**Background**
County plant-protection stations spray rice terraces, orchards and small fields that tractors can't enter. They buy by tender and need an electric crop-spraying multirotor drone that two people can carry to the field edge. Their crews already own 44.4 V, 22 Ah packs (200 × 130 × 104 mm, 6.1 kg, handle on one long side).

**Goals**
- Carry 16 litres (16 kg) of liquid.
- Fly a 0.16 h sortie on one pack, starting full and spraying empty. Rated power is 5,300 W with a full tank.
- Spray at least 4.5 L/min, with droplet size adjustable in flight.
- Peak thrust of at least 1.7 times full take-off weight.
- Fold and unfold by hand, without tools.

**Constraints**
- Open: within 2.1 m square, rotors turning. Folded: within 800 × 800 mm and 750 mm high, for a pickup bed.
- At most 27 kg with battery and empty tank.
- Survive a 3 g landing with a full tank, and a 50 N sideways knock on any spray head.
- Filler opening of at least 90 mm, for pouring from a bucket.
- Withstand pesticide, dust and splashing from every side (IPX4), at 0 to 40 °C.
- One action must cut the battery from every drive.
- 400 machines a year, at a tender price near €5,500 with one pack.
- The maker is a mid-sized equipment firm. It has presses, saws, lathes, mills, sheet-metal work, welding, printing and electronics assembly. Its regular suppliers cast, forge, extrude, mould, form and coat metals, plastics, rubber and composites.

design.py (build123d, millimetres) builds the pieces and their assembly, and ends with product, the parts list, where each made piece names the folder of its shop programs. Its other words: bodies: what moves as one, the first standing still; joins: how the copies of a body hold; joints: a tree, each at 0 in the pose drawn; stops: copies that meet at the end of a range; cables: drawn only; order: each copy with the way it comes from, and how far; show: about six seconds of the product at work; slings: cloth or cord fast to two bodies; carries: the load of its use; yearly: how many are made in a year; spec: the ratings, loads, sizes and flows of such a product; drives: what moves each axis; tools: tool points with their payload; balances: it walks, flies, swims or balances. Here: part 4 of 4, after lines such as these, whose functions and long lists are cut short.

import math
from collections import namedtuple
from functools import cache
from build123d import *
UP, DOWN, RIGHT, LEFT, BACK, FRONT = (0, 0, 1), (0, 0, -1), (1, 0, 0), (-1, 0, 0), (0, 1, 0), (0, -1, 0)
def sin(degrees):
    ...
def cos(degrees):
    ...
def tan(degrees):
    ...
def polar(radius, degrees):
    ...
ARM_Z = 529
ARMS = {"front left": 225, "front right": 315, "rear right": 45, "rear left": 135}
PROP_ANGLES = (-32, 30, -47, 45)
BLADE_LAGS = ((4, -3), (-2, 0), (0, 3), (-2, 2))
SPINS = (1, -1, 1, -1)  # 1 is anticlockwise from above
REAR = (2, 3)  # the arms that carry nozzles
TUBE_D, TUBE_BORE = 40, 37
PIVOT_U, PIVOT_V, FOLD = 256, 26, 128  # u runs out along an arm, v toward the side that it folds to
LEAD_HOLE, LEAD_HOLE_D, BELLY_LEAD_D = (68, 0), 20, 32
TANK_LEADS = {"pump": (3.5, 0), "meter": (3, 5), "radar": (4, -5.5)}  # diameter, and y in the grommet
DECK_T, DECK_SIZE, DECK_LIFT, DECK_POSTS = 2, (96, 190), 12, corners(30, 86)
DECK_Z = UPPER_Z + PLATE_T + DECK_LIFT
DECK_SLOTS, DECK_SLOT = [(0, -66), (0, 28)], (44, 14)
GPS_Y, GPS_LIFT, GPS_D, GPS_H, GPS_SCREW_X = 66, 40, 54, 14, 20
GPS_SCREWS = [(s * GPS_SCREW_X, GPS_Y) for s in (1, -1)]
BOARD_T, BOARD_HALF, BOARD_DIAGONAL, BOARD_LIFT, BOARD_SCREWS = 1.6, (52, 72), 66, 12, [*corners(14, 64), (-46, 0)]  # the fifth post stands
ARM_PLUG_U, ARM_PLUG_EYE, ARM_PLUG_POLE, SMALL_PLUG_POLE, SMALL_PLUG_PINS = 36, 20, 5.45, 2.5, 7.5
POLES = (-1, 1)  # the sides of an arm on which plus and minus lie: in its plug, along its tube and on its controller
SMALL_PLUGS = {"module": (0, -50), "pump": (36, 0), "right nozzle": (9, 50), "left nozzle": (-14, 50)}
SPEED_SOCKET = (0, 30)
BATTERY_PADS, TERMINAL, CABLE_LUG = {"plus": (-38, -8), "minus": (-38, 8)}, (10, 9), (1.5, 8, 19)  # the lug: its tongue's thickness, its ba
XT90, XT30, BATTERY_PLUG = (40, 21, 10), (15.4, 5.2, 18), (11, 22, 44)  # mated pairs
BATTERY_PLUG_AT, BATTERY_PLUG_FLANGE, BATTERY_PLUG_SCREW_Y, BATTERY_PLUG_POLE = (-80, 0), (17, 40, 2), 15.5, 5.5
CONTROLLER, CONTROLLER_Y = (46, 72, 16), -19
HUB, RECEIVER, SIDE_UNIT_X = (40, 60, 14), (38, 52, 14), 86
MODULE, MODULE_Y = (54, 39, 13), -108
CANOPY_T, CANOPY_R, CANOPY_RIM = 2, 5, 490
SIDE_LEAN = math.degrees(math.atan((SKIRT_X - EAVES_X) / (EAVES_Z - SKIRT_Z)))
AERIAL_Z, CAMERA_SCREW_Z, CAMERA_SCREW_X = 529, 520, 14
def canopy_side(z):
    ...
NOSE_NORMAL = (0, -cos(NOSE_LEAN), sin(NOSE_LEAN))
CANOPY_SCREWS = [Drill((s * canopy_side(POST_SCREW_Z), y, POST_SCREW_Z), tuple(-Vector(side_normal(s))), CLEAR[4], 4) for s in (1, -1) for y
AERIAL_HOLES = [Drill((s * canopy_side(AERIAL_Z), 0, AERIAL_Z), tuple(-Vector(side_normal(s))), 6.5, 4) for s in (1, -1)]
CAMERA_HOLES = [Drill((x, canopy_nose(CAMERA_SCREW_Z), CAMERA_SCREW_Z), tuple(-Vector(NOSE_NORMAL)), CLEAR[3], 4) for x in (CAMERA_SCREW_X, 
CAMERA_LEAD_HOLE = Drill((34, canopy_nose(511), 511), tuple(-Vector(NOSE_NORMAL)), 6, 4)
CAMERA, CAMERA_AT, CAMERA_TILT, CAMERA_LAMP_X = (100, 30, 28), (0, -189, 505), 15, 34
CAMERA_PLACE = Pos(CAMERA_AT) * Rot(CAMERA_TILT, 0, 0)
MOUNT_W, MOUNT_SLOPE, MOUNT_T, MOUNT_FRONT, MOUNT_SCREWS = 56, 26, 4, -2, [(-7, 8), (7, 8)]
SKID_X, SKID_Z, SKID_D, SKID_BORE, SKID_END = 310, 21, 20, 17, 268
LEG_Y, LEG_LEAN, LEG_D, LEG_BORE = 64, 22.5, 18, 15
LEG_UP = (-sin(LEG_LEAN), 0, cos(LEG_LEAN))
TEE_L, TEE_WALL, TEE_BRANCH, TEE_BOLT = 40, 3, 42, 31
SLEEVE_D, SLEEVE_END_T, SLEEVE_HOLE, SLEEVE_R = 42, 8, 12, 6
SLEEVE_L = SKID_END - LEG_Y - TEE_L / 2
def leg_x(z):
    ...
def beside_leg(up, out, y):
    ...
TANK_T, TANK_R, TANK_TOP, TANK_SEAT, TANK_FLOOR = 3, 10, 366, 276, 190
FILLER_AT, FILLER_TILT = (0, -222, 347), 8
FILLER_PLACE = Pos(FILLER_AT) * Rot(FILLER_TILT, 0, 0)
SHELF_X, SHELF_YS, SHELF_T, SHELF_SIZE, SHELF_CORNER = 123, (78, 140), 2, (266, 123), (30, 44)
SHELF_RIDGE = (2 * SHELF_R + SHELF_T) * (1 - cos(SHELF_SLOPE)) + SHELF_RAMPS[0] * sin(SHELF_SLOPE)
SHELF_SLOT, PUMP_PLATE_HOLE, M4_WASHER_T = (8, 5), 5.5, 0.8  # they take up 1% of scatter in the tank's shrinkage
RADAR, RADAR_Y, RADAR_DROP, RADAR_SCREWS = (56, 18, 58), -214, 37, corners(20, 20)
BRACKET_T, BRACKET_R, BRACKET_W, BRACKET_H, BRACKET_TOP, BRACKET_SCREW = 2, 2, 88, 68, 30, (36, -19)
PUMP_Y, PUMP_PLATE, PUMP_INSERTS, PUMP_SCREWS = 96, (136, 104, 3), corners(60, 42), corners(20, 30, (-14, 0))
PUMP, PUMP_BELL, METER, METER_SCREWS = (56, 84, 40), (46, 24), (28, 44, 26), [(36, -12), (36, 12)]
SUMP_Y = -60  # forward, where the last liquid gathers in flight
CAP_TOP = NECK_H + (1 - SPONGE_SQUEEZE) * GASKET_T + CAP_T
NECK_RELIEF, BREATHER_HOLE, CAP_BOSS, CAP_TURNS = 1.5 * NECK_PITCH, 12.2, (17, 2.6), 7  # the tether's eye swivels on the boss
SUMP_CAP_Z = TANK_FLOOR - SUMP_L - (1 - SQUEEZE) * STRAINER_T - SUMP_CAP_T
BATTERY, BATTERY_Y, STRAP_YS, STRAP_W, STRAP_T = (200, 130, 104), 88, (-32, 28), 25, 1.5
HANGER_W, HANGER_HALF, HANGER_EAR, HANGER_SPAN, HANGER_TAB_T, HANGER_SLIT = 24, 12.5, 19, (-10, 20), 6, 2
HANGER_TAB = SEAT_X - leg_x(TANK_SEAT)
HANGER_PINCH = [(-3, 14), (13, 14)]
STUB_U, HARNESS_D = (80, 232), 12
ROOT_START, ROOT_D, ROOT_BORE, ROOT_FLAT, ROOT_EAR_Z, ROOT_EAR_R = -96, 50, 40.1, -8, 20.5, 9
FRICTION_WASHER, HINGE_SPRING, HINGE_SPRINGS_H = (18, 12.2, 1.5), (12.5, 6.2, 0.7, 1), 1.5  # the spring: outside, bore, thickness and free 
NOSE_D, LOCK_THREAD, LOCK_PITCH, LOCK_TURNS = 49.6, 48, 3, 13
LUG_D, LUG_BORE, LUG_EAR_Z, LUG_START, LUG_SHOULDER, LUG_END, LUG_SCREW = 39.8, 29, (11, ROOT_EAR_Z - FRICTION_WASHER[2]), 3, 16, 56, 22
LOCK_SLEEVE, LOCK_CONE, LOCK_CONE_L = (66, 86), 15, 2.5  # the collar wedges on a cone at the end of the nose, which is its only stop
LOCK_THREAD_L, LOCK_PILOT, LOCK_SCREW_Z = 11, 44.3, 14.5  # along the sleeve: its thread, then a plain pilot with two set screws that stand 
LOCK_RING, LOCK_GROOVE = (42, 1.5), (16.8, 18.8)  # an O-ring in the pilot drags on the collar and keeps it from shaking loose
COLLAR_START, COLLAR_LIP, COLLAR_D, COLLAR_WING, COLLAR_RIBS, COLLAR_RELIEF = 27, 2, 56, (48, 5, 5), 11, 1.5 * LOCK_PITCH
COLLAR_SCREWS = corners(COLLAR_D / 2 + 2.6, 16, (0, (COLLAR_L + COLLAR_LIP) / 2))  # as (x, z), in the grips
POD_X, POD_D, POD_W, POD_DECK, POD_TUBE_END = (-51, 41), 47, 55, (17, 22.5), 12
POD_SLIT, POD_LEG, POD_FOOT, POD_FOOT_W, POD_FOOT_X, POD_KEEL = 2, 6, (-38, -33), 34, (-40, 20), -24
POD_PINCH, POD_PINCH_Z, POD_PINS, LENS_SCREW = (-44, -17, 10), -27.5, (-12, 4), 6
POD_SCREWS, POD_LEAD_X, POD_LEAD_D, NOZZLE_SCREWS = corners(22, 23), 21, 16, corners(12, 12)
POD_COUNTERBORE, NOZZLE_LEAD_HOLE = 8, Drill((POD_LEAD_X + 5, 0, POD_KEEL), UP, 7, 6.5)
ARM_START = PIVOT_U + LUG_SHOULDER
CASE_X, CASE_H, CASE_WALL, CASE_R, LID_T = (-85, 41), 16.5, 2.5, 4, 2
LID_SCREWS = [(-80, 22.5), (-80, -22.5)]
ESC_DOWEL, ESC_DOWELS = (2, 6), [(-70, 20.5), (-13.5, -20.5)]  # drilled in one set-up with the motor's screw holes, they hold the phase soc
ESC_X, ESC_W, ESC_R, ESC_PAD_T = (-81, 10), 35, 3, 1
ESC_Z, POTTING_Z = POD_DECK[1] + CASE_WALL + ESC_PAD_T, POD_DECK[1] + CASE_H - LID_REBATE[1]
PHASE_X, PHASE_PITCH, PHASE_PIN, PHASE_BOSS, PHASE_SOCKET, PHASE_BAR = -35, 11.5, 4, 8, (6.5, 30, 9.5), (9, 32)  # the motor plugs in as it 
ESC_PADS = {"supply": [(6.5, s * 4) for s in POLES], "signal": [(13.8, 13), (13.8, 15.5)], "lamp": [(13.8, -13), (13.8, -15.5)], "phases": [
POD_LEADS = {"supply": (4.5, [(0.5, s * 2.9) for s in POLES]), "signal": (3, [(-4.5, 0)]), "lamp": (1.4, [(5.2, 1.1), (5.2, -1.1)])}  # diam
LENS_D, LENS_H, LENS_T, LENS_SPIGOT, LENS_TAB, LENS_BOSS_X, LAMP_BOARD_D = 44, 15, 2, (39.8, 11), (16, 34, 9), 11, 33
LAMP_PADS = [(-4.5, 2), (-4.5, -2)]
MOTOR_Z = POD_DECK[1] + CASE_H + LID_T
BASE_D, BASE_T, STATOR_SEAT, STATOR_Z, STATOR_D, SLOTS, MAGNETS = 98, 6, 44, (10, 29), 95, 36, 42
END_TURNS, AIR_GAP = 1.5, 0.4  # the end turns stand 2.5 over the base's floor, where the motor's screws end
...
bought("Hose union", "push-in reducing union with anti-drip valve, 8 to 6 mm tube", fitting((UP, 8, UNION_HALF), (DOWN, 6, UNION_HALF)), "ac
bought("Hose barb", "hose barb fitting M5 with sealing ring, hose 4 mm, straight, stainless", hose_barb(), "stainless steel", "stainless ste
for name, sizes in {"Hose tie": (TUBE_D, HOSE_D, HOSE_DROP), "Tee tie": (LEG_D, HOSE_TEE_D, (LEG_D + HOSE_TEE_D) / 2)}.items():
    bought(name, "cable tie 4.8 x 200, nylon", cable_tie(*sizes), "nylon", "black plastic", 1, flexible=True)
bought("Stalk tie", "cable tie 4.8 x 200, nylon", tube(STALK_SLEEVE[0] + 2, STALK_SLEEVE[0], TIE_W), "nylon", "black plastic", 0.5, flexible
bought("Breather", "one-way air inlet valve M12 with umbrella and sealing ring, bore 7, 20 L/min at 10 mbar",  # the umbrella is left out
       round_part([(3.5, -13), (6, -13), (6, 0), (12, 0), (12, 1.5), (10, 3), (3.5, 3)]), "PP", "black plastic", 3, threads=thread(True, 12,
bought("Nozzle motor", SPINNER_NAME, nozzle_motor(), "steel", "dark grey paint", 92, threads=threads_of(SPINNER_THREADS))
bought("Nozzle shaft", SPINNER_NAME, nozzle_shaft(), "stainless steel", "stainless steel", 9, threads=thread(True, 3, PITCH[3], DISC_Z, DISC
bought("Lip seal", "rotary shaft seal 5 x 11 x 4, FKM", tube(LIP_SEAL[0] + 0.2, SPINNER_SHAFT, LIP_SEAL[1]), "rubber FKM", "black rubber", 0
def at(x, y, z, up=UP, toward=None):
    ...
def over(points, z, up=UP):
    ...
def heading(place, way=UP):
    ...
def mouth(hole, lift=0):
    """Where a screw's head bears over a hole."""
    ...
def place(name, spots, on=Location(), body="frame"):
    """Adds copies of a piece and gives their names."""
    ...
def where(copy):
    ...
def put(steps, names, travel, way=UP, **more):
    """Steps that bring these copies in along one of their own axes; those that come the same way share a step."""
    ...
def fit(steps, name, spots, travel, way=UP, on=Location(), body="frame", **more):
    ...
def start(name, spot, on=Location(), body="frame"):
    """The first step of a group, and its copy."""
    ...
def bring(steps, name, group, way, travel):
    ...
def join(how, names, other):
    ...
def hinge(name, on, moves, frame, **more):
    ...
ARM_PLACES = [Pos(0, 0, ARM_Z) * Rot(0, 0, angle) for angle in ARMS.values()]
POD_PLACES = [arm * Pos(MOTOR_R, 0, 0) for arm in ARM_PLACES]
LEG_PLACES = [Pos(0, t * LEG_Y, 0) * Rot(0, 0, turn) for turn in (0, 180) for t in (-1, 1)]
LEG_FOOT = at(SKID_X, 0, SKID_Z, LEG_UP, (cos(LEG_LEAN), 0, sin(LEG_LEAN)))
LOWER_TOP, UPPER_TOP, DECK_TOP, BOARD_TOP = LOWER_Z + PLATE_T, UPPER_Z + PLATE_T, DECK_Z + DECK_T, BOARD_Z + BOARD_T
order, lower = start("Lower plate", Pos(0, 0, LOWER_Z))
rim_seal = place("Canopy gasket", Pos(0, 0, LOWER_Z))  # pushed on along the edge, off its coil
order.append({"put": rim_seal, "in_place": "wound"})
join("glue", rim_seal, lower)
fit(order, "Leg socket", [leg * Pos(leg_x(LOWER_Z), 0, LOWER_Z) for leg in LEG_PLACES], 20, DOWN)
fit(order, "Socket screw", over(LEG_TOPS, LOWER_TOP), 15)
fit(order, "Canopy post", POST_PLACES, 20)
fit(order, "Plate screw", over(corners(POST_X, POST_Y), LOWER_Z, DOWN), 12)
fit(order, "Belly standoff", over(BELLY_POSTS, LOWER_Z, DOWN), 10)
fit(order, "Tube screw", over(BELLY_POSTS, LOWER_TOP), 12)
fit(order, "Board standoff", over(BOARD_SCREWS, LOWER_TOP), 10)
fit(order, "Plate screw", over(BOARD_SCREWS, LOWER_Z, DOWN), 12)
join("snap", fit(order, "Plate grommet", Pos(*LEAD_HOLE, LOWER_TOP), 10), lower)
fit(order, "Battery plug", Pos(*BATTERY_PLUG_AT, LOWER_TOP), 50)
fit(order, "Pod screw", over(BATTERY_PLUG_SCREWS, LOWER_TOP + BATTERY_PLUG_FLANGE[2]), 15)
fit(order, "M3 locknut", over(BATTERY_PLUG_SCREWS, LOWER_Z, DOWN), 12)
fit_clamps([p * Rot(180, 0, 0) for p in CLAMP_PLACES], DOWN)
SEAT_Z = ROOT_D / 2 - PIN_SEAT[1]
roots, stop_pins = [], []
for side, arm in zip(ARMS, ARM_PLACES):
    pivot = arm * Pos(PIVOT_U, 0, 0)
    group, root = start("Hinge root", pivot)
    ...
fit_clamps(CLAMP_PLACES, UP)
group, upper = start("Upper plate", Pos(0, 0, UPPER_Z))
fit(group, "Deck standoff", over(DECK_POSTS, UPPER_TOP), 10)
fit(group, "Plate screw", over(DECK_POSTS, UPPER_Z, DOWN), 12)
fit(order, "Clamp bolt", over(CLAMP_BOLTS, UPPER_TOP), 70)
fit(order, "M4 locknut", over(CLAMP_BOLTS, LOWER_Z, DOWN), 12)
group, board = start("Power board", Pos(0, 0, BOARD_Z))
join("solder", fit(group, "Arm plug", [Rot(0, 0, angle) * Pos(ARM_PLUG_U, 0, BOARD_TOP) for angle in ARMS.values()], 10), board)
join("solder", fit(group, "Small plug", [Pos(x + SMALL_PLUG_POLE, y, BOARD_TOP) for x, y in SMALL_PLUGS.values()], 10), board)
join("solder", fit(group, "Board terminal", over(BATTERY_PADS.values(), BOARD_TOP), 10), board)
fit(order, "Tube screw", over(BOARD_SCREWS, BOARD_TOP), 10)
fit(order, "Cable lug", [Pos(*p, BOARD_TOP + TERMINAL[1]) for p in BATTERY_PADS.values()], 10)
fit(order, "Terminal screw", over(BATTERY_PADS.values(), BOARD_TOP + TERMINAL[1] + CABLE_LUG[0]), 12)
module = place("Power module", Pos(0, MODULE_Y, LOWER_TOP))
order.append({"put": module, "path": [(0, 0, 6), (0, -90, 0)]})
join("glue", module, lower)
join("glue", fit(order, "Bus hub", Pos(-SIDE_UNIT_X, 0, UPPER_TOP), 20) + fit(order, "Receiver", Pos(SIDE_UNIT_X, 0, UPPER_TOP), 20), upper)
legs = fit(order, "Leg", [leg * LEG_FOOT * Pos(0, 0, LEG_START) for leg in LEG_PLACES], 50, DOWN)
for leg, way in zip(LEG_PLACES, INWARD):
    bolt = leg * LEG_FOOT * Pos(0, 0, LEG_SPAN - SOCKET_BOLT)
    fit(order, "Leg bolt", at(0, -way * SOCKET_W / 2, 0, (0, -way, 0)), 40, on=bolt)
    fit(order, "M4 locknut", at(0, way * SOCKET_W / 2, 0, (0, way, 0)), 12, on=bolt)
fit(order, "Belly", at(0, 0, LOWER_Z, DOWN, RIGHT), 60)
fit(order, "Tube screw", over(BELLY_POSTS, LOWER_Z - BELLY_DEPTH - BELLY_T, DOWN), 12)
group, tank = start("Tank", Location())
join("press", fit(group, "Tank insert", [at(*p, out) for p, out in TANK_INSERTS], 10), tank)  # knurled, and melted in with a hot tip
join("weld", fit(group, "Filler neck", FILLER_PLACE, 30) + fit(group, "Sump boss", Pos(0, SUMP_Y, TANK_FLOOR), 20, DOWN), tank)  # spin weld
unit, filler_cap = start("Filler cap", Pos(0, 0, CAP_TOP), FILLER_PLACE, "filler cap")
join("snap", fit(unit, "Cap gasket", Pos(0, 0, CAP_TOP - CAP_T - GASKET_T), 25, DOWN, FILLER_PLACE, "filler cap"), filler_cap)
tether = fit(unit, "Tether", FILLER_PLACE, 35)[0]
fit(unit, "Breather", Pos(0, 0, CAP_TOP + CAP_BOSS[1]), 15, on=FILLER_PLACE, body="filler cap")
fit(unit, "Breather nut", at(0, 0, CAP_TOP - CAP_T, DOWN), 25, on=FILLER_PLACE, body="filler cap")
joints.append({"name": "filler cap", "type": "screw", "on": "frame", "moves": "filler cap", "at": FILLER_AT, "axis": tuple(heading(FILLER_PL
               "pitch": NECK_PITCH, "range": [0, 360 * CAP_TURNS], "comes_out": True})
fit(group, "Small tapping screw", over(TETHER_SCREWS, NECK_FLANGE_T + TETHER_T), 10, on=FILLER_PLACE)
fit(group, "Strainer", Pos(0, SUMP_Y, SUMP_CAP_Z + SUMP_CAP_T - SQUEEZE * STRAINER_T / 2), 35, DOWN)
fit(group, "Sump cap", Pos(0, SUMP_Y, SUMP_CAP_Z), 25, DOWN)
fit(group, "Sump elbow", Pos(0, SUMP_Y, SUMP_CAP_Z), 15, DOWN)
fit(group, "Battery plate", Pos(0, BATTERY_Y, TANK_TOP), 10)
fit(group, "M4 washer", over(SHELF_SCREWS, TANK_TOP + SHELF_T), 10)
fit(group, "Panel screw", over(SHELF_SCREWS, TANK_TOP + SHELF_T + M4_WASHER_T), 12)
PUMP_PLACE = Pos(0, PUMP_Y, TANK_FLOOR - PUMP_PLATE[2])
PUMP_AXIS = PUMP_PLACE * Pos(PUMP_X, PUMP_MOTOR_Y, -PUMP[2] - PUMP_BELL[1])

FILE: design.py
unit, _ = start("Pump plate", PUMP_PLACE)
put(unit, place("Pump", Pos(PUMP_X, 0, 0), PUMP_PLACE) + place("Pump rotor", PUMP_AXIS, body="pump rotor"), 20, DOWN)
fit(unit, "Flow meter", Pos(METER_X, 0, 0), 20, DOWN, PUMP_PLACE)
fit(unit, "Pump screw", over(PUMP_SCREWS + METER_SCREWS, PUMP_PLATE[2]), 12, on=PUMP_PLACE)
bring(group, "pump", unit, DOWN, 20)
fit(group, "M4 washer", over(PUMP_INSERTS, 0, DOWN), 10, on=PUMP_PLACE)
fit(group, "Panel screw", over(PUMP_INSERTS, -M4_WASHER_T, DOWN), 12, on=PUMP_PLACE)
hinge("pump", "frame", "pump rotor", PUMP_AXIS)
drives.append({"joint": "pump", "by": ["Pump-1", "Pump rotor-1"], "rated": 0.15, "peak": 0.3, "speed": 3000 * 6})
RADAR_PLACE = Pos(0, RADAR_Y, TANK_SEAT)
unit, _ = start("Radar bracket", RADAR_PLACE)
fit(unit, "Radar", at(0, 0, -RADAR_DROP, FRONT, RIGHT), 20, on=RADAR_PLACE)
fit(unit, "Tube screw", [at(x, BRACKET_T, z - RADAR_DROP, BACK) for x, z in RADAR_SCREWS], 10, on=RADAR_PLACE)
bring(group, "radar", unit, DOWN, 20)
fit(group, "Panel screw", [at(s * BRACKET_SCREW[0], BRACKET_SCREW[1], -BRACKET_T, DOWN) for s in (1, -1)], 12, on=RADAR_PLACE)
bring(order, "tank", group, FRONT, 400)
for leg, tube_copy in list(zip(LEG_PLACES, legs))[::-1]:  # of each pair, first the clamp on the rear leg
    seat = leg * Pos(leg_x(TANK_SEAT), 0, TANK_SEAT)
    join("clamp", fit(order, "Tank clamp", seat, 300, -Vector(LEG_UP)), tube_copy)
    fit(order, "Tank screw", at(HANGER_TAB, 0, -HANGER_TAB_T, DOWN), 15, on=seat)
    fit(order, "Pinch screw", [at(*beside_leg(*p, -HANGER_W / 2), FRONT) for p in HANGER_PINCH], 25, on=seat)
for side, turn in (("right", 0), ("left", 180)):
    foot = Rot(0, 0, turn) * LEG_FOOT
    group, skid = start("Skid", at(0, SLEEVE_END_T - SKID_END, 0, BACK), foot)
    for s in (1, -1):
        join("glue", fit(group, "Skid tee", Pos(0, s * LEG_Y, 0), 230, (0, s, 0), foot), skid)
        join("press", fit(group, "Skid sleeve", at(0, s * (SKID_END - SLEEVE_L), 0, (0, s, 0)), SLEEVE_L, on=foot), skid)
    bring(order, side + " skid", group, heading(foot, DOWN), 40)
    half = LEG_D / 2 + TEE_WALL
    fit(order, "Tee bolt", [at(0, s * (LEG_Y + half), TEE_BOLT, (0, s, 0)) for s in (1, -1)], 35, on=foot)
    fit(order, "M4 locknut", [at(0, s * (LEG_Y - half), TEE_BOLT, (0, -s, 0)) for s in (1, -1)], 12, on=foot)


def build_motor(side, base, turning):
    """The motor as a group; base stands with the arm, turning with the propeller."""
    arm, rotor = side + " arm", side + " rotor"
    steps, housing = start("Motor base", base, body=arm)
    windings = fit(steps, "Stator", base, 25, body=arm)
    join("glue", fit(steps, "Phase plug", Pos(PHASE_X, 0, 0), 12, DOWN, base, arm), housing)
    for z, way in zip(BEARING_ZS, (DOWN, UP)):
        if way == UP:  # the shaft's screw clamps both inner rings through this spacer, and not through the balls
            fit(steps, "Bearing spacer", Pos(0, 0, SPACER_Z), 20, on=turning, body=rotor)
        rings = place("Bearing outer", Pos(0, 0, z), base, arm) + place("Bearing inner", Pos(0, 0, z), turning, rotor)
        put(steps, rings, 15, way)
        join("press", rings[:1], housing)
    unit, bell = start("Motor bell", turning, body=rotor)
    shaft = fit(unit, "Motor shaft", turning, 40, body=rotor)
    can = fit(unit, "Motor can", turning, 10, DOWN, body=rotor)
    magnets = fit(unit, "Magnet ring", turning, 25, DOWN, body=rotor)
    bring(steps, side + " bell", unit, UP, 40)
    fit(steps, "Shaft washer", at(0, 0, BEARING_ZS[0], DOWN), 10, on=turning, body=rotor)
    fit(steps, "Shaft screw", at(0, 0, BEARING_ZS[0] - 1.5, DOWN), 15, on=turning, body=rotor)
    join("glue", windings, housing)
    join("press", shaft, bell)
    join("glue", magnets + [bell], can[0])
    hinge(rotor, arm, rotor, turning)
    drives.append({"joint": rotor, "by": windings + magnets, "rated": 4.4, "peak": 7.6, "speed": 4300 * 6})
    return steps


def build_nozzle(side, pod, flange):
    arm, disc, head = side + " arm", side + " disc", pod * NOZZLE_PLACE
    steps, shell = start("Nozzle body", head, body=arm)
    motor = put(steps, place("Nozzle motor", head, body=arm) + place("Nozzle shaft", head, body=disc), 70)
    join("press", fit(steps, "Lip seal", Pos(0, 0, -NOZZLE_H), 35, DOWN, head, arm), shell)
    fit(steps, "Spinner screw", over(SPINNER_SCREWS, -NOZZLE_H, DOWN), 12, on=head, body=arm)
    fit(steps, "Channel seal", Pos(NOZZLE_RING, 0, CHANNEL_SEAL[1] / 2 - NOZZLE_H), 10, DOWN, head, arm)
    unit, shroud = start("Nozzle shroud", Pos(0, 0, -NOZZLE_H), head, arm)
    join("weld", fit(unit, "Feed ring", Pos(0, 0, FEED_Z), 25, DOWN, head, arm), shroud)  # hot-plate welded all round its rims
    bring(steps, side + " shroud", unit, DOWN, 40)
    ring = [polar(NOZZLE_RING, a) for a in NOZZLE_ANGLES]
    fit(steps, "Plate screw", over(ring, FEED_Z, DOWN), 25, on=head, body=arm)
    fit(steps, "Spray disc", Pos(0, 0, DISC_Z), 20, DOWN, head, disc)
    fit(steps, "M3 locknut", at(0, 0, DISC_Z, DOWN), 10, on=head, body=disc)
    fit(steps, "Channel seal", Pos(NOZZLE_RING, 0, -CHANNEL_SEAL[1] / 2), 10, on=head, body=arm)
    unit, cap = start("Nozzle cap", head, body=arm)
    join("press", fit(unit, "Nozzle grommet", Pos(0, 0, NOZZLE_POCKET), 15, DOWN, head, arm), cap)
    bring(steps, side + " nozzle cap", unit, UP, 10)
    fit(steps, "Nozzle screw", over(ring, NOZZLE_CAP_T), 20, on=head, body=arm)
    fit(steps, "Hose barb", Pos(NOZZLE_RING, 0, NOZZLE_CAP_T), 25, on=head, body=arm)
    stalk = fit(steps, "Stalk", Pos(0, 0, NOZZLE_CAP_T), 25, on=head, body=arm)
    join("glue", [cap, flange], stalk[0])
    hem = NOZZLE_DROP - STALK_GAP - FLANGE_T - FLANGE_BOSS[1] - STALK_SLEEVE[2]
    sleeve = fit(steps, "Stalk sleeve", Pos(0, 0, hem), 100, on=head, body=arm)
    join("press", sleeve, stalk[0])
    tie = place("Stalk tie", Pos(0, 0, hem + 1), head, arm)
    steps.append({"put": tie, "in_place": "tied"})
    join("tie", tie, sleeve[0])
    hinge(disc, arm, disc, head)
    # 2.5 L/min, thrown off the ribs at 14000 rpm, takes 0.059 N m.
    drives.append({"joint": disc, "by": motor, "rated": 0.063, "peak": 0.12, "speed": 14000 * 6})
    return steps


def build_propeller(side, hub, name, lags):
    rotor = side + " rotor"
    steps, _ = start("Hub plate", hub, body=rotor)
    fit(steps, "Blade bush", over(BLADE_PIVOTS, HUB_T - HUB_SEAT[1]), 25, on=hub, body=rotor)
    under = fit(steps, "Blade washer", over(BLADE_PIVOTS, HUB_T), 25, on=hub, body=rotor)
    blades = []
    for n, (turn, lag) in enumerate(zip((0, 180), lags), 1):
        pivot, body = hub * Rot(0, 0, turn) * Pos(BLADE_PIVOT, 0, HUB_T + WASHER_T + BLADE_T / 2), f"{side} blade {n}"
        blades += fit(steps, name, pivot * Rot(0, 0, lag), 25, body=body)
        hinge(body, rotor, body, pivot, range=[-BLADE_SWING - lag, BLADE_SWING - lag], holds_by=[under[n - 1], blades[-1]])
    fit(steps, "Blade washer", over(BLADE_PIVOTS, HUB_T + WASHER_T + BLADE_T), 20, on=hub, body=rotor)
    shim_top = HUB_T + HUB_GAP - BLADE_SPRING_H
    fit(steps, "Blade shim", over(BLADE_PIVOTS, shim_top - BLADE_SHIM[2]), 20, on=hub, body=rotor)
    fit(steps, "Blade spring", over(BLADE_PIVOTS, shim_top + BLADE_SPRING[3], DOWN), 20, DOWN, hub, rotor)
    fit(steps, "Hub cap", Pos(0, 0, HUB_T + HUB_GAP), 25, on=hub, body=rotor)
    fit(steps, "Blade bolt", over(BLADE_PIVOTS, HUB_COUNTERBORE[1], DOWN), 32, on=hub, body=rotor)
    fit(steps, "M5 locknut", over(BLADE_PIVOTS, HUB_T + HUB_GAP + HUB_CAP_T), 12, on=hub, body=rotor)
    return steps


def stowed(k):
    """The joints of an arm with its blades laid side by side along its tube."""
    side, turn = list(ARMS)[k], (list(ARMS.values())[k] + 90 - PROP_ANGLES[k]) % 360
    return {side + " rotor": turn, side + " blade 1": 90 - BLADE_LAGS[k][0], side + " blade 2": -90 - BLADE_LAGS[k][1]}


# ---- arms
NOZZLE_PLACE = Pos(0, 0, POD_FOOT[0] - NOZZLE_DROP) * Rot(0, 0, 180)
LENS_PLACE = at(POD_X[1], 0, 0, RIGHT, DOWN)
UNLOCKED = 360 * LOCK_TURNS
for k, (side, angle) in enumerate(ARMS.items()):
    arm, frame, pod = side + " arm", ARM_PLACES[k], POD_PLACES[k]
    pivot, base = frame * Pos(PIVOT_U, 0, 0), pod * Pos(0, 0, MOTOR_Z)
    turning = base * Rot(0, 0, PROP_ANGLES[k] - angle)
    group, lug = start("Hinge lug", pivot, body=arm)
    join("press", fit(group, "Hinge bush", [at(0, PIVOT_V, s * LUG_EAR_Z[1], (0, 0, s)) for s in (1, -1)], 12, on=pivot, body=arm), lug)
    facings = fit(group, "Friction washer", [at(0, PIVOT_V, s * LUG_EAR_Z[1], (0, 0, s)) for s in (1, -1)], 8, on=pivot, body=arm)
    join("glue", facings, lug)
    arm_tube = fit(group, "Arm tube", Pos(ARM_START, 0, 0), 50, RIGHT, frame, arm)[0]
    fit(group, "Tube screw", at(LUG_SCREW, TUBE_D / 2, 0, BACK), 10, on=pivot, body=arm)
    sleeve = fit(group, "Lock sleeve", at(LOCK_SLEEVE[0], 0, 0, RIGHT, UP), 380, on=pivot, body=arm)
    keys = fit(group, "Sleeve screw", [at(LOCK_SLEEVE[0] + LOCK_SCREW_Z, 0, s * (TUBE_BORE / 2 + 3), (0, 0, s)) for s in (1, -1)], 10, on=pivot, body=arm)
    fit(group, "Collar ring", at(LOCK_SLEEVE[0] + sum(LOCK_GROOVE) / 2, 0, 0, RIGHT, UP), 380, on=pivot, body=arm)
    collar = fit(group, "Lock collar", at(COLLAR_START, 0, 0, RIGHT, UP), 420, on=pivot, body=side + " collar")
    fit(group, "Collar screw", [at(x, COLLAR_WING[2] / 2, z, BACK) for x, z in COLLAR_SCREWS], 8, on=where(collar[0]), body=side + " collar")
    join("glue", sleeve + keys + [lug], arm_tube)  # the set screws go in while the bond is wet, which locks them

    unit, clamp = start("Pod clamp", pod, body=arm)
    case = fit(unit, "Controller case", Pos(0, 0, POD_DECK[1]), 10, on=pod, body=arm)
    join("press", fit(unit, "Board dowel", over(ESC_DOWELS, POD_DECK[1]), 20, on=pod, body=arm), case[0])
    pad = fit(unit, "Thermal pad", Pos(sum(ESC_X) / 2, 0, POD_DECK[1] + CASE_WALL), 20, on=pod, body=arm)
    join("press", fit(unit, "Lead grommet", at(POD_LEAD_X, 0, POD_DECK[1] + CASE_WALL, DOWN, RIGHT), 20, DOWN, pod, arm), case[0])
    wired, controller = start("Speed controller", Pos(0, 0, ESC_Z), pod, arm)
    join("solder", fit(wired, "Phase socket", Pos(PHASE_X, 0, ESC_Z + BOARD_T), 10, on=pod, body=arm), controller)
    bring(unit, side + " controller", wired, UP, 20)
    join("glue", case + [controller], pad[0])
    resin = place("Potting", pod, body=arm)
    unit.append({"put": resin, "in_place": "poured"})
    join("glue", resin, case[0])
    fit(unit, "Lid gasket", Pos(0, 0, POTTING_Z), 10, on=pod, body=arm)
    fit(unit, "Controller lid", Pos(0, 0, MOTOR_Z - LID_T), 10, on=pod, body=arm)
    fit(unit, "Plate screw", over(LID_SCREWS, MOTOR_Z), 12, on=pod, body=arm)
    bring(unit, side + " motor", build_motor(side, base, turning), UP, 20)
    fit(unit, "Motor screw", over(POD_SCREWS, POD_DECK[0], DOWN), 90, on=pod, body=arm)
    lamp, _ = start("Lamp lens", LENS_PLACE, pod, arm)
    fit(lamp, "Lamp board", Pos(0, 0, -BOARD_T), 15, DOWN, pod * LENS_PLACE, arm)
    fit(lamp, "Small tapping screw", over([(s * LENS_BOSS_X, 0) for s in (1, -1)], -BOARD_T, DOWN), 18, on=pod * LENS_PLACE, body=arm)
    bring(unit, side + " lamp", lamp, heading(pod, RIGHT), 20)
    fit(unit, "Tube screw", [at(POD_X[1] - LENS_SCREW, s * POD_D / 2, 0, (0, s, 0)) for s in (1, -1)], 14, on=pod, body=arm)
    bring(group, side + " pod", unit, heading(pod, RIGHT), 110)
    fit(group, "Tube screw", [at(x, s * POD_D / 2, 0, (0, s, 0)) for x in POD_PINS for s in (1, -1)], 10, on=pod, body=arm)
    fit(group, "Pod screw", [at(x, -POD_LEG, POD_PINCH_Z, FRONT) for x in POD_PINCH], 25, on=pod, body=arm)
    join("clamp", [clamp], arm_tube)
    join("press", fit(group, "Pod grommet" if k in REAR else "Pod plug", Pos(*NOZZLE_LEAD_HOLE.at[:2], -POD_D / 2), 10, DOWN, pod, arm), clamp)
    if k in REAR:
        fit(group, "Stalk spacer", over(NOZZLE_SCREWS, POD_FOOT[0] - STALK_GAP), 10, DOWN, pod, arm)
        top = pod * NOZZLE_PLACE * Pos(0, 0, NOZZLE_DROP - STALK_GAP - FLANGE_T)
        unit, flange = start("Stalk flange", top, body=arm)
        fit(unit, "Stalk grommet", at(0, 0, FLANGE_T, DOWN), 12, DOWN, top, arm)
        bring(group, side + " flange", unit, DOWN, 20)
        fit(group, "Flange screw", over(NOZZLE_SCREWS, POD_FOOT[0] - STALK_GAP - FLANGE_T, DOWN), 30, on=pod, body=arm)
        bring(group, side + " nozzle", build_nozzle(side, pod, flange), DOWN, 30)
        ties = place("Hose tie", [at(u, 0, 0, RIGHT, DOWN) for u in TIE_US], frame, arm)
        group.append({"put": ties, "in_place": "tied"})
        join("tie", ties, arm_tube)
    bring(order, arm, group, heading(frame, RIGHT), 90)
    for z in (SEAT_Z, SEAT_Z + HINGE_SPRING[2]):
        fit(order, "Hinge spring", Pos(0, PIVOT_V, z), 10, on=pivot)
    fit(order, "Hinge pin", Pos(0, PIVOT_V, SEAT_Z + HINGE_SPRINGS_H - ROOT_D), 65, on=pivot)  # its shoulder ends inside the lower ear, 1 short of the nut
    fit(order, "M5 locknut", at(0, PIVOT_V, -SEAT_Z, DOWN), 15, on=pivot)
    hub = turning * Pos(0, 0, MOTOR_H)
    bring(order, side + " propeller", build_propeller(side, hub, "Blade CCW" if SPINS[k] > 0 else "Blade CW", BLADE_LAGS[k]), UP, 30)
    fit(order, "Hub screw", over(HUB_SCREWS, HUB_T), 30, on=hub, body=side + " rotor")

    ahead = list(ARMS)[(k + 1) % 4]  # the arms fold together: the one ahead must have left its place. Folded, the hinge's friction keeps them on their stops
    ready = {side + " collar": UNLOCKED, ahead + " collar": UNLOCKED, **stowed(k), **stowed((k + 1) % 4), ahead + " fold": 60}
    hinge(side + " fold", "frame", arm, pivot * Pos(0, PIVOT_V, 0), range=[0, FOLD], after=ready, holds_by=[facings[1], roots[k]])
    # The collar leaves its thread after four turns and slides the rest of its way
    joints.append({"name": side + " collar", "type": "screw", "on": arm, "moves": side + " collar", "at": tuple(pivot.position), "axis": tuple(heading(frame, RIGHT)),
                   "pitch": LOCK_PITCH, "range": [0, UNLOCKED], "comes_out": True})
    stops += [{"joint": side + " fold", "at": 0, "between": [arm_tube, roots[k]]}, {"joint": side + " fold", "at": FOLD, "between": [lug, stop_pins[k]]},
              {"joint": side + " collar", "at": 0, "between": [collar[0], roots[k]]}]
joints.sort(key=lambda j: ["fold", "collar", "rotor", "disc", "pump", "cap", "1", "2"].index(j["name"].split()[-1]))

# ---- deck, once every plug under it is mated; then canopy, battery and fittings on the hoses
group, deck = start("Deck", Pos(0, 0, DECK_Z))
join("glue", fit(group, "Flight controller", Pos(0, CONTROLLER_Y, DECK_TOP), 20), deck)
fit(group, "Compass standoff", over(GPS_SCREWS, DECK_TOP), 10)
fit(group, "Plate screw", over(GPS_SCREWS, DECK_Z, DOWN), 12)
fit(group, "Compass", Pos(0, GPS_Y, DECK_TOP + GPS_LIFT), 12)
fit(group, "Compass screw", over(GPS_SCREWS, DECK_TOP + GPS_LIFT + GPS_H), 25)
bring(order, "deck", group, UP, 30)
fit(order, "Tube screw", over(DECK_POSTS, DECK_TOP), 10)
group, canopy = start("Canopy", Pos(0, 0, CANOPY_RIM))
fit(group, "Aerial", [at(*h.at, -Vector(h.along), (s * sin(SIDE_LEAN), 0, -cos(SIDE_LEAN))) for h, s in zip(AERIAL_HOLES, (1, -1))], 15)
fit(group, "Aerial nut", [at(*(Vector(h.at) + Vector(h.along) * CANOPY_T), h.along) for h in AERIAL_HOLES], 12)
join("snap", fit(group, "Camera grommet", mouth(CAMERA_LEAD_HOLE), 10), canopy)
unit = [{"put": place("Camera", CAMERA_PLACE) + [copy for name, (x, _) in zip(("Camera lamp", "Camera lamp", "Camera lens"), CAMERA_WINDOWS)
                                                 for copy in place(name, at(x, 3 - CAMERA[1] / 2, 0, FRONT), CAMERA_PLACE)]}]
fit(unit, "Camera mount", CAMERA_PLACE, 25)
fit(unit, "Plate screw", over(MOUNT_SCREWS, CAMERA[2] / 2 + MOUNT_T), 15, on=CAMERA_PLACE)
bring(group, "camera", unit, NOSE_NORMAL, 20)
fit(group, "Plate screw", [at(*(Vector(h.at) + Vector(h.along) * CANOPY_T), h.along) for h in CAMERA_HOLES], 12)
bring(order, "canopy", group, UP, 190)
fit(order, "Panel screw", [mouth(h) for h in CANOPY_SCREWS], 12)
battery = place("Battery", Pos(0, BATTERY_Y, TANK_TOP + SHELF_T))
order.append({"put": battery, "path": [(0, 0, SHELF_RIDGE + 0.5), (0, 180, 0)]})
straps = place("Battery strap", [Pos(0, BATTERY_Y + y, TANK_TOP) for y in STRAP_YS])
order.append({"put": straps, "in_place": "tied"})
join("tie", straps, battery[0])
TEE_STATION = Pos(0, LEG_Y, 0) * LEG_FOOT * Pos(0, 0, HOSE_TEE_UP)
TEE_PLACE, UNION_PLACE = TEE_STATION * Pos((LEG_D + HOSE_TEE_D) / 2, 0, 0), Pos(-100, 0, -134) * Rot(0, -35, 0)
hose_tee = fit(order, "Hose tee", TEE_PLACE, 60, RIGHT)
ties = place("Tee tie", [Pos(0, 0, z - TIE_W / 2) for z in (12, -12)], TEE_STATION)
order.append({"put": ties, "in_place": "tied"})
join("tie", ties, legs[1])
join("tie", ties, hose_tee[0])
for k in REAR:  # each union hangs in its two hoses
    fit(order, "Hose union", UNION_PLACE, 60, BACK, POD_PLACES[k], list(ARMS)[k] + " arm")


# ================================================================ cables and hoses
def on(body, frame, *points):
    return [(body, (frame * Pos(p)).position) for p in points]


def fixed(*points):
    return on("frame", Location(), *points)


def lay(d, finish, path):
    """A cable along straight runs through these corners, each rounded as widely as its neighbours allow, up to eight diameters."""
    spots = [p for _, p in path]
    ways = [(b - a).normalized() for a, b in zip(spots, spots[1:])]
    runs = [(b - a).length for a, b in zip(spots, spots[1:])]
    turns = [0, *(tan(a.get_angle(b) / 2) for a, b in zip(ways, ways[1:])), 0]
    through = [[path[0][0], tuple(spots[0]), tuple(ways[0])]]
    for k in range(1, len(ways)):
        radius = min([8 * d] + [runs[i] / max(turns[i] + turns[i + 1], 1e-6) for i in (k - 1, k)])
        for way, reach in ((ways[k - 1], -radius * turns[k]), (ways[k], radius * turns[k])):
            if (spots[k] + way * reach - Vector(through[-1][1])).length > 1:
                through.append([path[k][0], tuple(spots[k] + way * reach), tuple(way)])
    if (spots[-1] - Vector(through[-1][1])).length < 1:
        through.pop()
    cables.append({"d": d, "finish": finish, "through": through + [[path[-1][0], tuple(spots[-1]), tuple(ways[-1])]]})


COIL_U, COIL_R, COIL_PITCH, COIL_TURNS = 355, 14, 72, 3
HARNESS_U, BUNDLE = (STUB_U[0] - 2, 322), {"supply": (2.3, -1.8), "signal": (1.6, 2.6)}  # the sleeve's ends, and where a lead lies in it


def in_sleeve(k, v=0, z=0):
    return on("frame", ARM_PLACES[k], (215, v, z)) + on(list(ARMS)[k] + " arm", ARM_PLACES[k], (HARNESS_U[1], v, z))


def along_arm(k, v, z):
    """In the sleeve through the stub and across the hinge, then down the tube, where a loose coil gives the 60 of slack that the fold takes."""
    first = math.degrees(math.atan2(z, v))
    coil = [(COIL_U + COIL_PITCH * a / 360, *polar(COIL_R, first + a)) for a in range(0, 360 * COIL_TURNS + 1, 60)]
    return in_sleeve(k, v, z) + on(list(ARMS)[k] + " arm", ARM_PLACES[k], *coil, (coil[-1][0] + 30, 3 * v, 3 * z))

# Rails. Battery, 44.4 V, 120 A in hover with a full tank and 350 A for seconds: the pack's fuse, the anti-spark plug in the lower plate, and two 8 AWG leads with lugs to the power board. Pulling that plug cuts every drive.
#   44.4 V, 30 A (88 A peak) to each speed controller: XT90 plug and a 12 AWG pair in the arm's braided sleeve; the phase plug, 39 A (limited to 80 A), to its stator.
#   12 V, 54 mA from each speed controller to its pod's lamp, through a resistor in the resin: shorted lamp leads draw 0.24 A of the converter's 1 A, and the rotor runs on.
#   44.4 V, 1.2 A to the pump and 2.7 A to each nozzle motor, whose drivers are built in: XT30 (2+2) plugs behind 3 A and 5 A fuses, with the speed signal in the same plug and sheath, and a sealed plug near each motor.
#   44.4 V, 0.5 A to the power module: 5 V 1 A to the flight controller, and from it to compass and flow meter; 12 V 1.2 A through the bus hub to receiver, camera and radar.
# Signals. The flight controller's PWM outputs 1 to 4 go straight to the speed controllers, and 5 to 7 by one lead to the power board, for pump and nozzles; the flow meter's pulses go to its flow input.
#   Pack voltage: the power module measures it, and its sense lead goes to the flight controller, which sends it to the pilot by the receiver, warns and flies home at 43.2 V, and lands at 42 V.
#   CAN: flight controller to compass and hub, hub to radar. Serial: flight controller to receiver. The receiver takes the camera and both aerials.
RED, DARK, HOSE = "red rubber", "black rubber", "#dfe4e4 plastic"
PLUG_TOP, UNIT_Z, CONTROLLER_Z, ESC_TOP = BOARD_TOP + XT30[2], UPPER_TOP + 6, DECK_TOP + 10, ESC_Z + BOARD_T
HUB_FACE, RECEIVER_FACE = HUB[0] / 2 - SIDE_UNIT_X, SIDE_UNIT_X - RECEIVER[0] / 2
CONTROLLER_FRONT, CONTROLLER_BACK = CONTROLLER_Y - CONTROLLER[1] / 2, CONTROLLER_Y + CONTROLLER[1] / 2


def from_controller(x, rear, z=550):
    """Out of a socket in one end of the flight controller, and down through the slot in the deck."""
    y = DECK_SLOTS[rear][1]
    return fixed((x, CONTROLLER_BACK if rear else CONTROLLER_FRONT, CONTROLLER_Z), (x, y, CONTROLLER_Z), (x, y, z))


for colour, s, (pad_x, pad_y) in ((RED, -1, BATTERY_PADS["plus"]), (DARK, 1, BATTERY_PADS["minus"])):  # each pair lies close, low and far from the compass
    x, y, z = BATTERY_PLUG_AT[0], s * BATTERY_PLUG_POLE, BOARD_TOP + TERMINAL[1] + CABLE_LUG[1] / 2
    lay(6.5, colour, fixed((-3.5 * s, BATTERY_Y - BATTERY[1] / 2, 405), (-3.5 * s, y - 6, 405), (x, y, 405), (x, y, LOWER_TOP - BATTERY_PLUG[2])))
    lay(6.5, colour, fixed((x, y, LOWER_TOP + BATTERY_PLUG_FLANGE[2]), (x, y, z), (pad_x - CABLE_LUG[2], pad_y, z)))
for k, side in enumerate(ARMS):
    arm, frame, pod = side + " arm", ARM_PLACES[k], POD_PLACES[k]
    plug, mouth_u = BOARD_TOP + XT90[2] / 2 - ARM_Z, ARM_PLUG_U + XT90[0] / 2
    lay(HARNESS_D, DARK, on("frame", frame, (HARNESS_U[0], 0, 0)) + in_sleeve(k))
    d, holes = POD_LEADS["supply"]
    for colour, s, pad, (x, y) in zip((RED, DARK), POLES, ESC_PADS["supply"], holes):
        v, z = s * BUNDLE["supply"][0], BUNDLE["supply"][1]
        lay(d, colour, on("frame", frame, (mouth_u, s * ARM_PLUG_POLE, plug), (mouth_u + 5, s * ARM_PLUG_POLE, plug), (HARNESS_U[0] - 5, v, z)) + along_arm(k, v, z)
            + on(arm, pod, (POD_LEAD_X + x, y, 3 * z), (POD_LEAD_X + x, y, ESC_TOP + d / 2 + 1), (*pad, ESC_TOP + d / 2)))
    (d, [(x, y)]), (v, z), pad = POD_LEADS["signal"], BUNDLE["signal"], ESC_PADS["signal"][0]
    lay(d, DARK, from_controller(math.copysign(18, cos(ARMS[side])), k in REAR) + on("frame", frame, (62, v, z + 2)) + on("frame", frame, (HARNESS_U[0], v, z)) + along_arm(k, v, z)
        + on(arm, pod, (POD_LEAD_X + x, y, 3 * z), (POD_LEAD_X + x, y, ESC_TOP + 2 * d), (*pad, ESC_TOP + d / 2)))
    for pad in ESC_PADS["phases"]:
        lay(3.2, DARK, on(arm, pod, (*pad, MOTOR_Z + BASE_T), (*pad, MOTOR_Z + STATOR_Z[0] - END_TURNS)))
    d, holes = POD_LEADS["lamp"]
    for colour, (z, y), pad, (dx, dy) in zip((RED, DARK), LAMP_PADS, ESC_PADS["lamp"], holes):
        lay(d, colour, on(arm, pod, (*pad, ESC_TOP), (*pad, ESC_TOP + 8), (POD_LEAD_X + dx, dy, ESC_TOP + 8), (POD_LEAD_X + dx, dy, -z), (POD_X[1] - BOARD_T, y, -z)))
    if k in REAR:
        (x, y), out, (v, z) = SMALL_PLUGS[side.split()[1] + " nozzle"], -SPINS[k], BUNDLE["signal"]
        socket, pin = (-46, 6 * out, -112), (-46, 3 * out, -78)
        lay(3, DARK, fixed((x, y, PLUG_TOP), (x, y, 550)) + on("frame", frame, (66, -v, z + 2), (HARNESS_U[0], -v, z)) + along_arm(k, -v, z)
            + on(arm, pod, (-30, -7, 7), (POD_LEAD_X + 5, 0, -4), (POD_LEAD_X + 5, 0, POD_KEEL + 5), (POD_LEAD_X + 5, 0, -40), (52, 14 * out, -85), (12, 30 * out, -135), (-46, 8 * out, -135), socket))
        lay(8, DARK, on(arm, pod, socket, pin))  # a sealed, keyed plug in the lead
        lay(3, DARK, on(arm, pod, pin, (-46, 0, -42), (0, 0, -42), (0, 0, POD_FOOT[0] - STALK_GAP), (0, 0, POD_FOOT[0] - NOZZLE_DROP + SPINNER_Z + SPINNER[1])))
x, y = SMALL_PLUGS["module"]
for colour, pole in ((RED, x + SMALL_PLUG_POLE), (DARK, x - SMALL_PLUG_POLE)):
    lay(2.2, colour, fixed((pole, y, PLUG_TOP), (pole, y, 544), (pole, MODULE_Y, 544), (pole, MODULE_Y, LOWER_TOP + MODULE[2])))
for d, x in ((3, 9), (2, 13.5)):  # the flight controller's 5 V, and the sense lead
    lay(d, DARK, from_controller(x, False, 536) + fixed((x, MODULE_Y, 536), (x, MODULE_Y, LOWER_TOP + MODULE[2])))
lay(3, DARK, fixed((-10, MODULE_Y, LOWER_TOP + MODULE[2]), (-10, MODULE_Y, 540), (-10, -40, 540), (-24, -24, UNIT_Z), (HUB_FACE, -24, UNIT_Z)))
for s, x in ((-1, -SIDE_UNIT_X + 10), (1, SIDE_UNIT_X - 10)):
    lay(3, DARK, fixed((s * CONTROLLER[0] / 2, -10, CONTROLLER_Z + 2), (x, -10, CONTROLLER_Z + 2), (x, -10, UPPER_TOP + HUB[2])))
lay(3, DARK, fixed((0, CONTROLLER_BACK, CONTROLLER_Z), (0, GPS_Y - 18, CONTROLLER_Z), (0, GPS_Y - 18, DECK_TOP + GPS_LIFT)))
lay(3, DARK, fixed((HUB_FACE, 6, UNIT_Z), (RECEIVER_FACE, 6, UNIT_Z)))
lay(3, DARK, from_controller(-7, True) + fixed((*SPEED_SOCKET, BOARD_TOP + 20), (*SPEED_SOCKET, BOARD_TOP)))


def to_aerial(s):
    """A bight on the upper plate, then over its edge to the aerial: the canopy lifts far enough to unplug it."""
    return fixed(*[(s * x, y, z) for x, y, z in ((112, 62, UNIT_Z), (126, 62, UNIT_Z), (126, 0, UNIT_Z + 2), (136, -14, UNIT_Z - 2), (136, -14, 548), (118, -14, 544), (118, 0, AERIAL_Z - 1),
                                                 (canopy_side(AERIAL_Z) - 8, 0, AERIAL_Z - 0.5))])


lay(2, DARK, fixed((SIDE_UNIT_X + RECEIVER[0] / 2, 0, UNIT_Z), (112, 0, UNIT_Z)) + to_aerial(1))
lay(2, DARK, fixed((RECEIVER_FACE, 20, UNIT_Z), (50, 20, UNIT_Z), (40, 36, UNIT_Z), (-112, 36, UNIT_Z)) + to_aerial(-1))
x, y, z = CAMERA_LEAD_HOLE.at
lay(3, DARK, fixed((RECEIVER_FACE, -20, UNIT_Z), (x - 4, -20, UNIT_Z), (x - 4, -40, 548), (x - 4, -84, 548), (-30, -116, 548), (-30, -146, 540), (x, -128, 524), (x, -148, z), (x, y - 7, z)))
x, y = SMALL_PLUGS["pump"]
PUMP_Z = TANK_FLOOR - PUMP_PLATE[2] - PORT_DROP


def round_the_tank(y):
    return fixed((LEAD_HOLE[0], y, 465), (150, y + 20, 385), (196, y + 20, TANK_SEAT), (150, y + 30, 222))


(d, lane), socket, pin = TANK_LEADS["pump"], (130, 37.5, 204.5), (104, 47, 182)
lay(d, DARK, fixed((x, y, PLUG_TOP), (x, y, 545), (LEAD_HOLE[0], lane, 545)) + round_the_tank(lane) + fixed(socket))
lay(8, DARK, fixed(socket, pin))  # a sealed, keyed plug in the lead
lay(d, DARK, fixed(pin, (70, 60, 152), (PUMP_X + PUMP[0] / 2, 70, 152)))
d, lane = TANK_LEADS["meter"]
lay(d, DARK, from_controller(7, True, 552) + fixed((LEAD_HOLE[0], lane, 548)) + round_the_tank(lane) + fixed((112, PUMP_Y, PUMP_Z + 8), (METER_X + METER[0] / 2, PUMP_Y, PUMP_Z)))
d, lane = TANK_LEADS["radar"]
lay(d, DARK, fixed((HUB_FACE, lane, UNIT_Z), (16, lane, UNIT_Z), (40, lane, 548), (LEAD_HOLE[0], lane, 546), (LEAD_HOLE[0], lane, 462), (112, -84, 420), (164, -102, 350), (182, -140, 292), (138, -190, 282),
                   (86, -214, 238), (50, RADAR_Y - 9, 208), (RADAR[0] / 2, RADAR_Y - 9, 216)))

# Liquid: sump, strainer, elbow, 12 mm hose, pump, flow meter, tee, 8 mm hoses under the rear arms, unions, 6 mm hoses, barbs, channels, feed rings, discs.
PUMP_PORT, METER_PORT = PUMP[1] / 2 + PORT_L, METER[1] / 2 + PORT_L
ELBOW_MOUTH, PUMP_INLET, SUCTION_RUN = Vector(0, SUMP_Y + ELBOW_L, SUMP_CAP_Z - ELBOW_DROP), Vector(PUMP_X, PUMP_Y - PUMP_PORT, PUMP_Z), Vector(0, 21, 0)
lay(12, HOSE, fixed(ELBOW_MOUTH, ELBOW_MOUTH + SUCTION_RUN, PUMP_INLET - SUCTION_RUN, PUMP_INLET))
lay(HOSE_D, HOSE, fixed((PUMP_X, PUMP_Y + PUMP_PORT, PUMP_Z), (PUMP_X, PUMP_Y + PUMP_PORT + 26, PUMP_Z), (METER_X, PUMP_Y + PUMP_PORT + 26, PUMP_Z), (METER_X, PUMP_Y + METER_PORT, PUMP_Z)))
lay(HOSE_D, HOSE, fixed((METER_X, PUMP_Y - METER_PORT, PUMP_Z), (METER_X, 0, PUMP_Z), (130, -20, 170), (250, 10, 110)) + on("frame", TEE_PLACE, (0, 0, -TEE_ARM - 40), (0, 0, -TEE_ARM)))
RISERS = (on("frame", TEE_PLACE, (0, 0, TEE_ARM), (0, 0, 32), (10, 0, 58), (10, 0, 92), (-2, 0, 140)) + fixed((160, 68, 420), (176, 168, 468)),
          on("frame", TEE_PLACE, (0, TEE_ARM, 0), (0, 90, 0)) + fixed((130, 232, 232), (-140, 232, 240), (-200, 160, 265), (-186, 172, 455)))
for k, riser in zip(REAR, RISERS):
    arm, pod = list(ARMS)[k] + " arm", POD_PLACES[k]
    lay(HOSE_D, HOSE, riser + on(arm, ARM_PLACES[k], (378, 0, -42), (TIE_US[0] - 16, 0, -HOSE_DROP), (TIE_US[1] + 40, 0, -HOSE_DROP)) + on(arm, pod * UNION_PLACE, (0, 0, 60), (0, 0, UNION_HALF)))
    lay(6, HOSE, on(arm, pod * UNION_PLACE, (0, 0, -UNION_HALF), (0, 0, -50)) + on(arm, pod * NOZZLE_PLACE, (NOZZLE_RING, 0, NOZZLE_CAP_T + 40), (NOZZLE_RING, 0, NOZZLE_CAP_T + 18)))


def copies(name, shape=None):
    return [spot * (shape or shapes[name]) for spot in places[name]]


if __name__ == "__main__":
    assembly = Compound(children=[
        *copies("Lower plate", make_lower_plate()),  # Lower plate
        *copies("Upper plate", make_upper_plate()),  # Upper plate
        *copies("Deck", make_deck()),  # Deck
        *copies("Arm stub", make_arm_stub()),  # Arm stub
        *copies("Arm tube", make_arm_tube()),  # Arm tube
        *copies("Leg", make_leg()),  # Leg
        *copies("Skid", make_skid()),  # Skid
        *copies("Stalk", make_stalk()),  # Stalk
        *copies("Arm clamp", make_arm_clamp()),  # Arm clamp
        *copies("Canopy post", make_canopy_post()),  # Canopy post
        *copies("Camera mount", make_camera_mount()),  # Camera mount
        *copies("Leg socket", make_leg_socket()),  # Leg socket
        *copies("Tank clamp", make_tank_clamp()),  # Tank clamp
        *copies("Hinge root", make_hinge_root()),  # Hinge root
        *copies("Hinge lug", make_hinge_lug()),  # Hinge lug
        *copies("Battery plate", make_battery_plate()),  # Battery plate
        *copies("Pump plate", make_pump_plate()),  # Pump plate
        *copies("Radar bracket", make_radar_bracket()),  # Radar bracket
        *copies("Pod clamp", make_pod_clamp()),  # Pod clamp
        *copies("Controller case", make_controller_case()),  # Controller case
        *copies("Controller lid", make_controller_lid()),  # Controller lid
        *copies("Motor base", make_motor_base()),  # Motor base
        *copies("Motor bell", make_motor_bell()),  # Motor bell
        *copies("Hub plate", make_hub_plate()),  # Hub plate
        *copies("Hub cap", make_hub_cap()),  # Hub cap
        *copies("Stalk flange", make_stalk_flange()),  # Stalk flange
        *copies("Nozzle body", make_nozzle_body()),  # Nozzle body
        *copies("Canopy", make_canopy()),  # Canopy
        *copies("Belly", make_belly()),  # Belly
        *copies("Skid tee", make_skid_tee()),  # Skid tee
        *copies("Blade CCW", make_blade_ccw()),  # Blade CCW
        *copies("Blade CW", make_blade_cw()),  # Blade CW
        *copies("Lock sleeve", make_lock_sleeve()),  # Lock sleeve
        *copies("Lock collar", make_lock_collar()),  # Lock collar
        *copies("Arm boot", make_arm_boot()),  # Arm boot
        *copies("Skid sleeve", make_skid_sleeve()),  # Skid sleeve
        *copies("Tank", make_tank()),  # Tank
        *copies("Filler neck", make_filler_neck()),  # Filler neck
        *copies("Filler cap", make_filler_cap()),  # Filler cap
        *copies("Cap gasket", make_cap_gasket()),  # Cap gasket
        *copies("Lid gasket", make_lid_gasket()),  # Lid gasket
        *copies("Tether", make_tether()),  # Tether
        *copies("Sump boss", make_sump_boss()),  # Sump boss
        *copies("Sump cap", make_sump_cap()),  # Sump cap
        *copies("Motor can", make_motor_can()),  # Motor can
        *copies("Motor shaft", make_motor_shaft()),  # Motor shaft
        *copies("Lamp lens", make_lamp_lens()),  # Lamp lens
        *copies("Lamp board", make_lamp_board()),  # Lamp board
        *copies("Speed controller", make_speed_controller()),  # Speed controller
        *copies("Power board", make_power_board()),  # Power board
        *copies("Nozzle cap", make_nozzle_cap()),  # Nozzle cap
        *copies("Nozzle shroud", make_nozzle_shroud()),  # Nozzle shroud
        *copies("Feed ring", make_feed_ring()),  # Feed ring
        *copies("Spray disc", make_spray_disc()),  # Spray disc
        *copies("Clamp bolt"),  # Clamp bolt
        *copies("Root bolt"),  # Root bolt
        *copies("Leg bolt"),  # Leg bolt
        *copies("Tee bolt"),  # Tee bolt
        *copies("Socket screw"),  # Socket screw
        *copies("Pinch screw"),  # Pinch screw
        *copies("Tank screw"),  # Tank screw
        *copies("Panel screw"),  # Panel screw
        *copies("Motor screw"),  # Motor screw
        *copies("Hub screw"),  # Hub screw
        *copies("Shaft screw"),  # Shaft screw
        *copies("Blade bolt"),  # Blade bolt
        *copies("Plate screw"),  # Plate screw
        *copies("Tube screw"),  # Tube screw
        *copies("Pod screw"),  # Pod screw
        *copies("Nozzle screw"),  # Nozzle screw
        *copies("Flange screw"),  # Flange screw
        *copies("Pump screw"),  # Pump screw
        *copies("Small tapping screw"),  # Small tapping screw
        *copies("M3 locknut"),  # M3 locknut
        *copies("M4 locknut"),  # M4 locknut
        *copies("M5 locknut"),  # M5 locknut
        *copies("Aerial nut"),  # Aerial nut
        *copies("Breather nut"),  # Breather nut
        *copies("Compass screw"),  # Compass screw
        *copies("Terminal screw"),  # Terminal screw
        *copies("Sleeve screw"),  # Sleeve screw
        *copies("Collar screw"),  # Collar screw
        *copies("M4 washer"),  # M4 washer
        *copies("Spinner screw"),  # Spinner screw
        *copies("Board dowel"),  # Board dowel
        *copies("Clamp dowel"),  # Clamp dowel
        *copies("Tank insert"),  # Tank insert
        *copies("Channel seal"),  # Channel seal
        *copies("Collar ring"),  # Collar ring
        *copies("Bearing inner"),  # Bearing inner
        *copies("Bearing outer"),  # Bearing outer
        *copies("Board standoff"),  # Board standoff
        *copies("Deck standoff"),  # Deck standoff
        *copies("Belly standoff"),  # Belly standoff
        *copies("Compass standoff"),  # Compass standoff
        *copies("Lead grommet"),  # Lead grommet
        *copies("Stub grommet"),  # Stub grommet

        *copies("Nozzle grommet"),  # Nozzle grommet
        *copies("Stalk grommet"),  # Stalk grommet
        *copies("Pod grommet"),  # Pod grommet
        *copies("Plate grommet"),  # Plate grommet
        *copies("Camera grommet"),  # Camera grommet
        *copies("Pod plug"),  # Pod plug
        *copies("Canopy gasket"),  # Canopy gasket
        *copies("Stalk sleeve"),  # Stalk sleeve
        *copies("Stator"),  # Stator
        *copies("Magnet ring"),  # Magnet ring
        *copies("Thermal pad"),  # Thermal pad
        *copies("Potting"),  # Potting
        *copies("Phase plug"),  # Phase plug
        *copies("Phase socket"),  # Phase socket
        *copies("Shaft washer"),  # Shaft washer
        *copies("Bearing spacer"),  # Bearing spacer
        *copies("Blade bush"),  # Blade bush
        *copies("Blade washer"),  # Blade washer
        *copies("Blade shim"),  # Blade shim
        *copies("Blade spring"),  # Blade spring
        *copies("Hinge spring"),  # Hinge spring
        *copies("Friction washer"),  # Friction washer
        *copies("Hinge pin"),  # Hinge pin
        *copies("Stop pin"),  # Stop pin
        *copies("Hinge bush"),  # Hinge bush
        *copies("Stalk spacer"),  # Stalk spacer
        *copies("Arm plug"),  # Arm plug
        *copies("Small plug"),  # Small plug
        *copies("Battery plug"),  # Battery plug
        *copies("Board terminal"),  # Board terminal
        *copies("Cable lug"),  # Cable lug
        *copies("Battery"),  # Battery
        *copies("Battery strap"),  # Battery strap
        *copies("Flight controller"),  # Flight controller
        *copies("Bus hub"),  # Bus hub
        *copies("Receiver"),  # Receiver
        *copies("Power module"),  # Power module
        *copies("Compass"),  # Compass
        *copies("Aerial"),  # Aerial
        *copies("Camera"),  # Camera
        *copies("Camera lamp"),  # Camera lamp
        *copies("Camera lens"),  # Camera lens
        *copies("Radar"),  # Radar
        *copies("Pump"),  # Pump
        *copies("Pump rotor"),  # Pump rotor
        *copies("Flow meter"),  # Flow meter
        *copies("Strainer"),  # Strainer
        *copies("Sump elbow"),  # Sump elbow
        *copies("Hose tee"),  # Hose tee
        *copies("Hose union"),  # Hose union
        *copies("Hose barb"),  # Hose barb
        *copies("Hose tie"),  # Hose tie
        *copies("Tee tie"),  # Tee tie
        *copies("Stalk tie"),  # Stalk tie
        *copies("Breather"),  # Breather
        *copies("Nozzle motor"),  # Nozzle motor
        *copies("Nozzle shaft"),  # Nozzle shaft
        *copies("Lip seal"),  # Lip seal
    ])

SPRAYING = {"pump": 1800, **{list(ARMS)[k] + " disc": 3600 for k in REAR}}
FLYING = {side + " rotor": 2160 * spin for side, spin in zip(ARMS, SPINS)}
STOWED = {name: value + FLYING.get(name, 0) for k in range(4) for name, value in stowed(k).items()}
CHANNEL_ENDS = {"in": (NOZZLE_RING, 0, NOZZLE_CAP_T + 17), "out": (*SPOUTS[2], FEED_Z - SPOUT_DROP + 1)}  # the barb, and the spout farthest from it
product = {
    "name": "Folding agricultural spray quadcopter, 16 litres",
    "yearly": 400,
    "pieces": pieces, "bodies": bodies, "joins": joins, "joints": joints, "stops": stops, "drives": drives, "cables": cables, "order": order,
    "slings": [[tether, "frame", "filler cap"]],  # a rubber strap, fast to neck and cap
    "balances": True,
    "tools": [{"on": "Tank-1", "at": (0, 0, TANK_SEAT), "payload_kg": 16}],
    "carries": [{"on": ["Tank-1"], "newtons": 160}],
    "show": [{"move": {**FLYING, **SPRAYING}, "seconds": 3, "steady": True},
             {"move": {**STOWED, **{side + " collar": UNLOCKED for side in ARMS}}, "seconds": 1.5},
             {"move": {side + " fold": FOLD for side in ARMS}, "seconds": 2}],
    "spec": {"grams": 21100, "volts": 44.4, "watts": 5300, "run_hours": 0.16,
             "loads": [{"on": "Hub plate-1", "newtons": 197, "way": UP}],  # a rotor's peak thrust
             "flows": [{"of": "air", "bar": 0, "in": tuple((FILLER_PLACE * Pos(0, 0, CAP_TOP + CAP_BOSS[1] + 2)).position), "out": FILLER_AT, "bore": 6},
                       {"of": "water", "bar": 0, "in": (0, SUMP_Y, TANK_FLOOR + 20), "out": tuple(ELBOW_MOUTH - Vector(0, 1, 0)), "bore": 8},
                       *[{"of": "water", "bar": 0.5, "bore": 2, **{end: tuple((POD_PLACES[k] * NOZZLE_PLACE * Pos(p)).position) for end, p in CHANNEL_ENDS.items()}} for k in REAR]]},
}
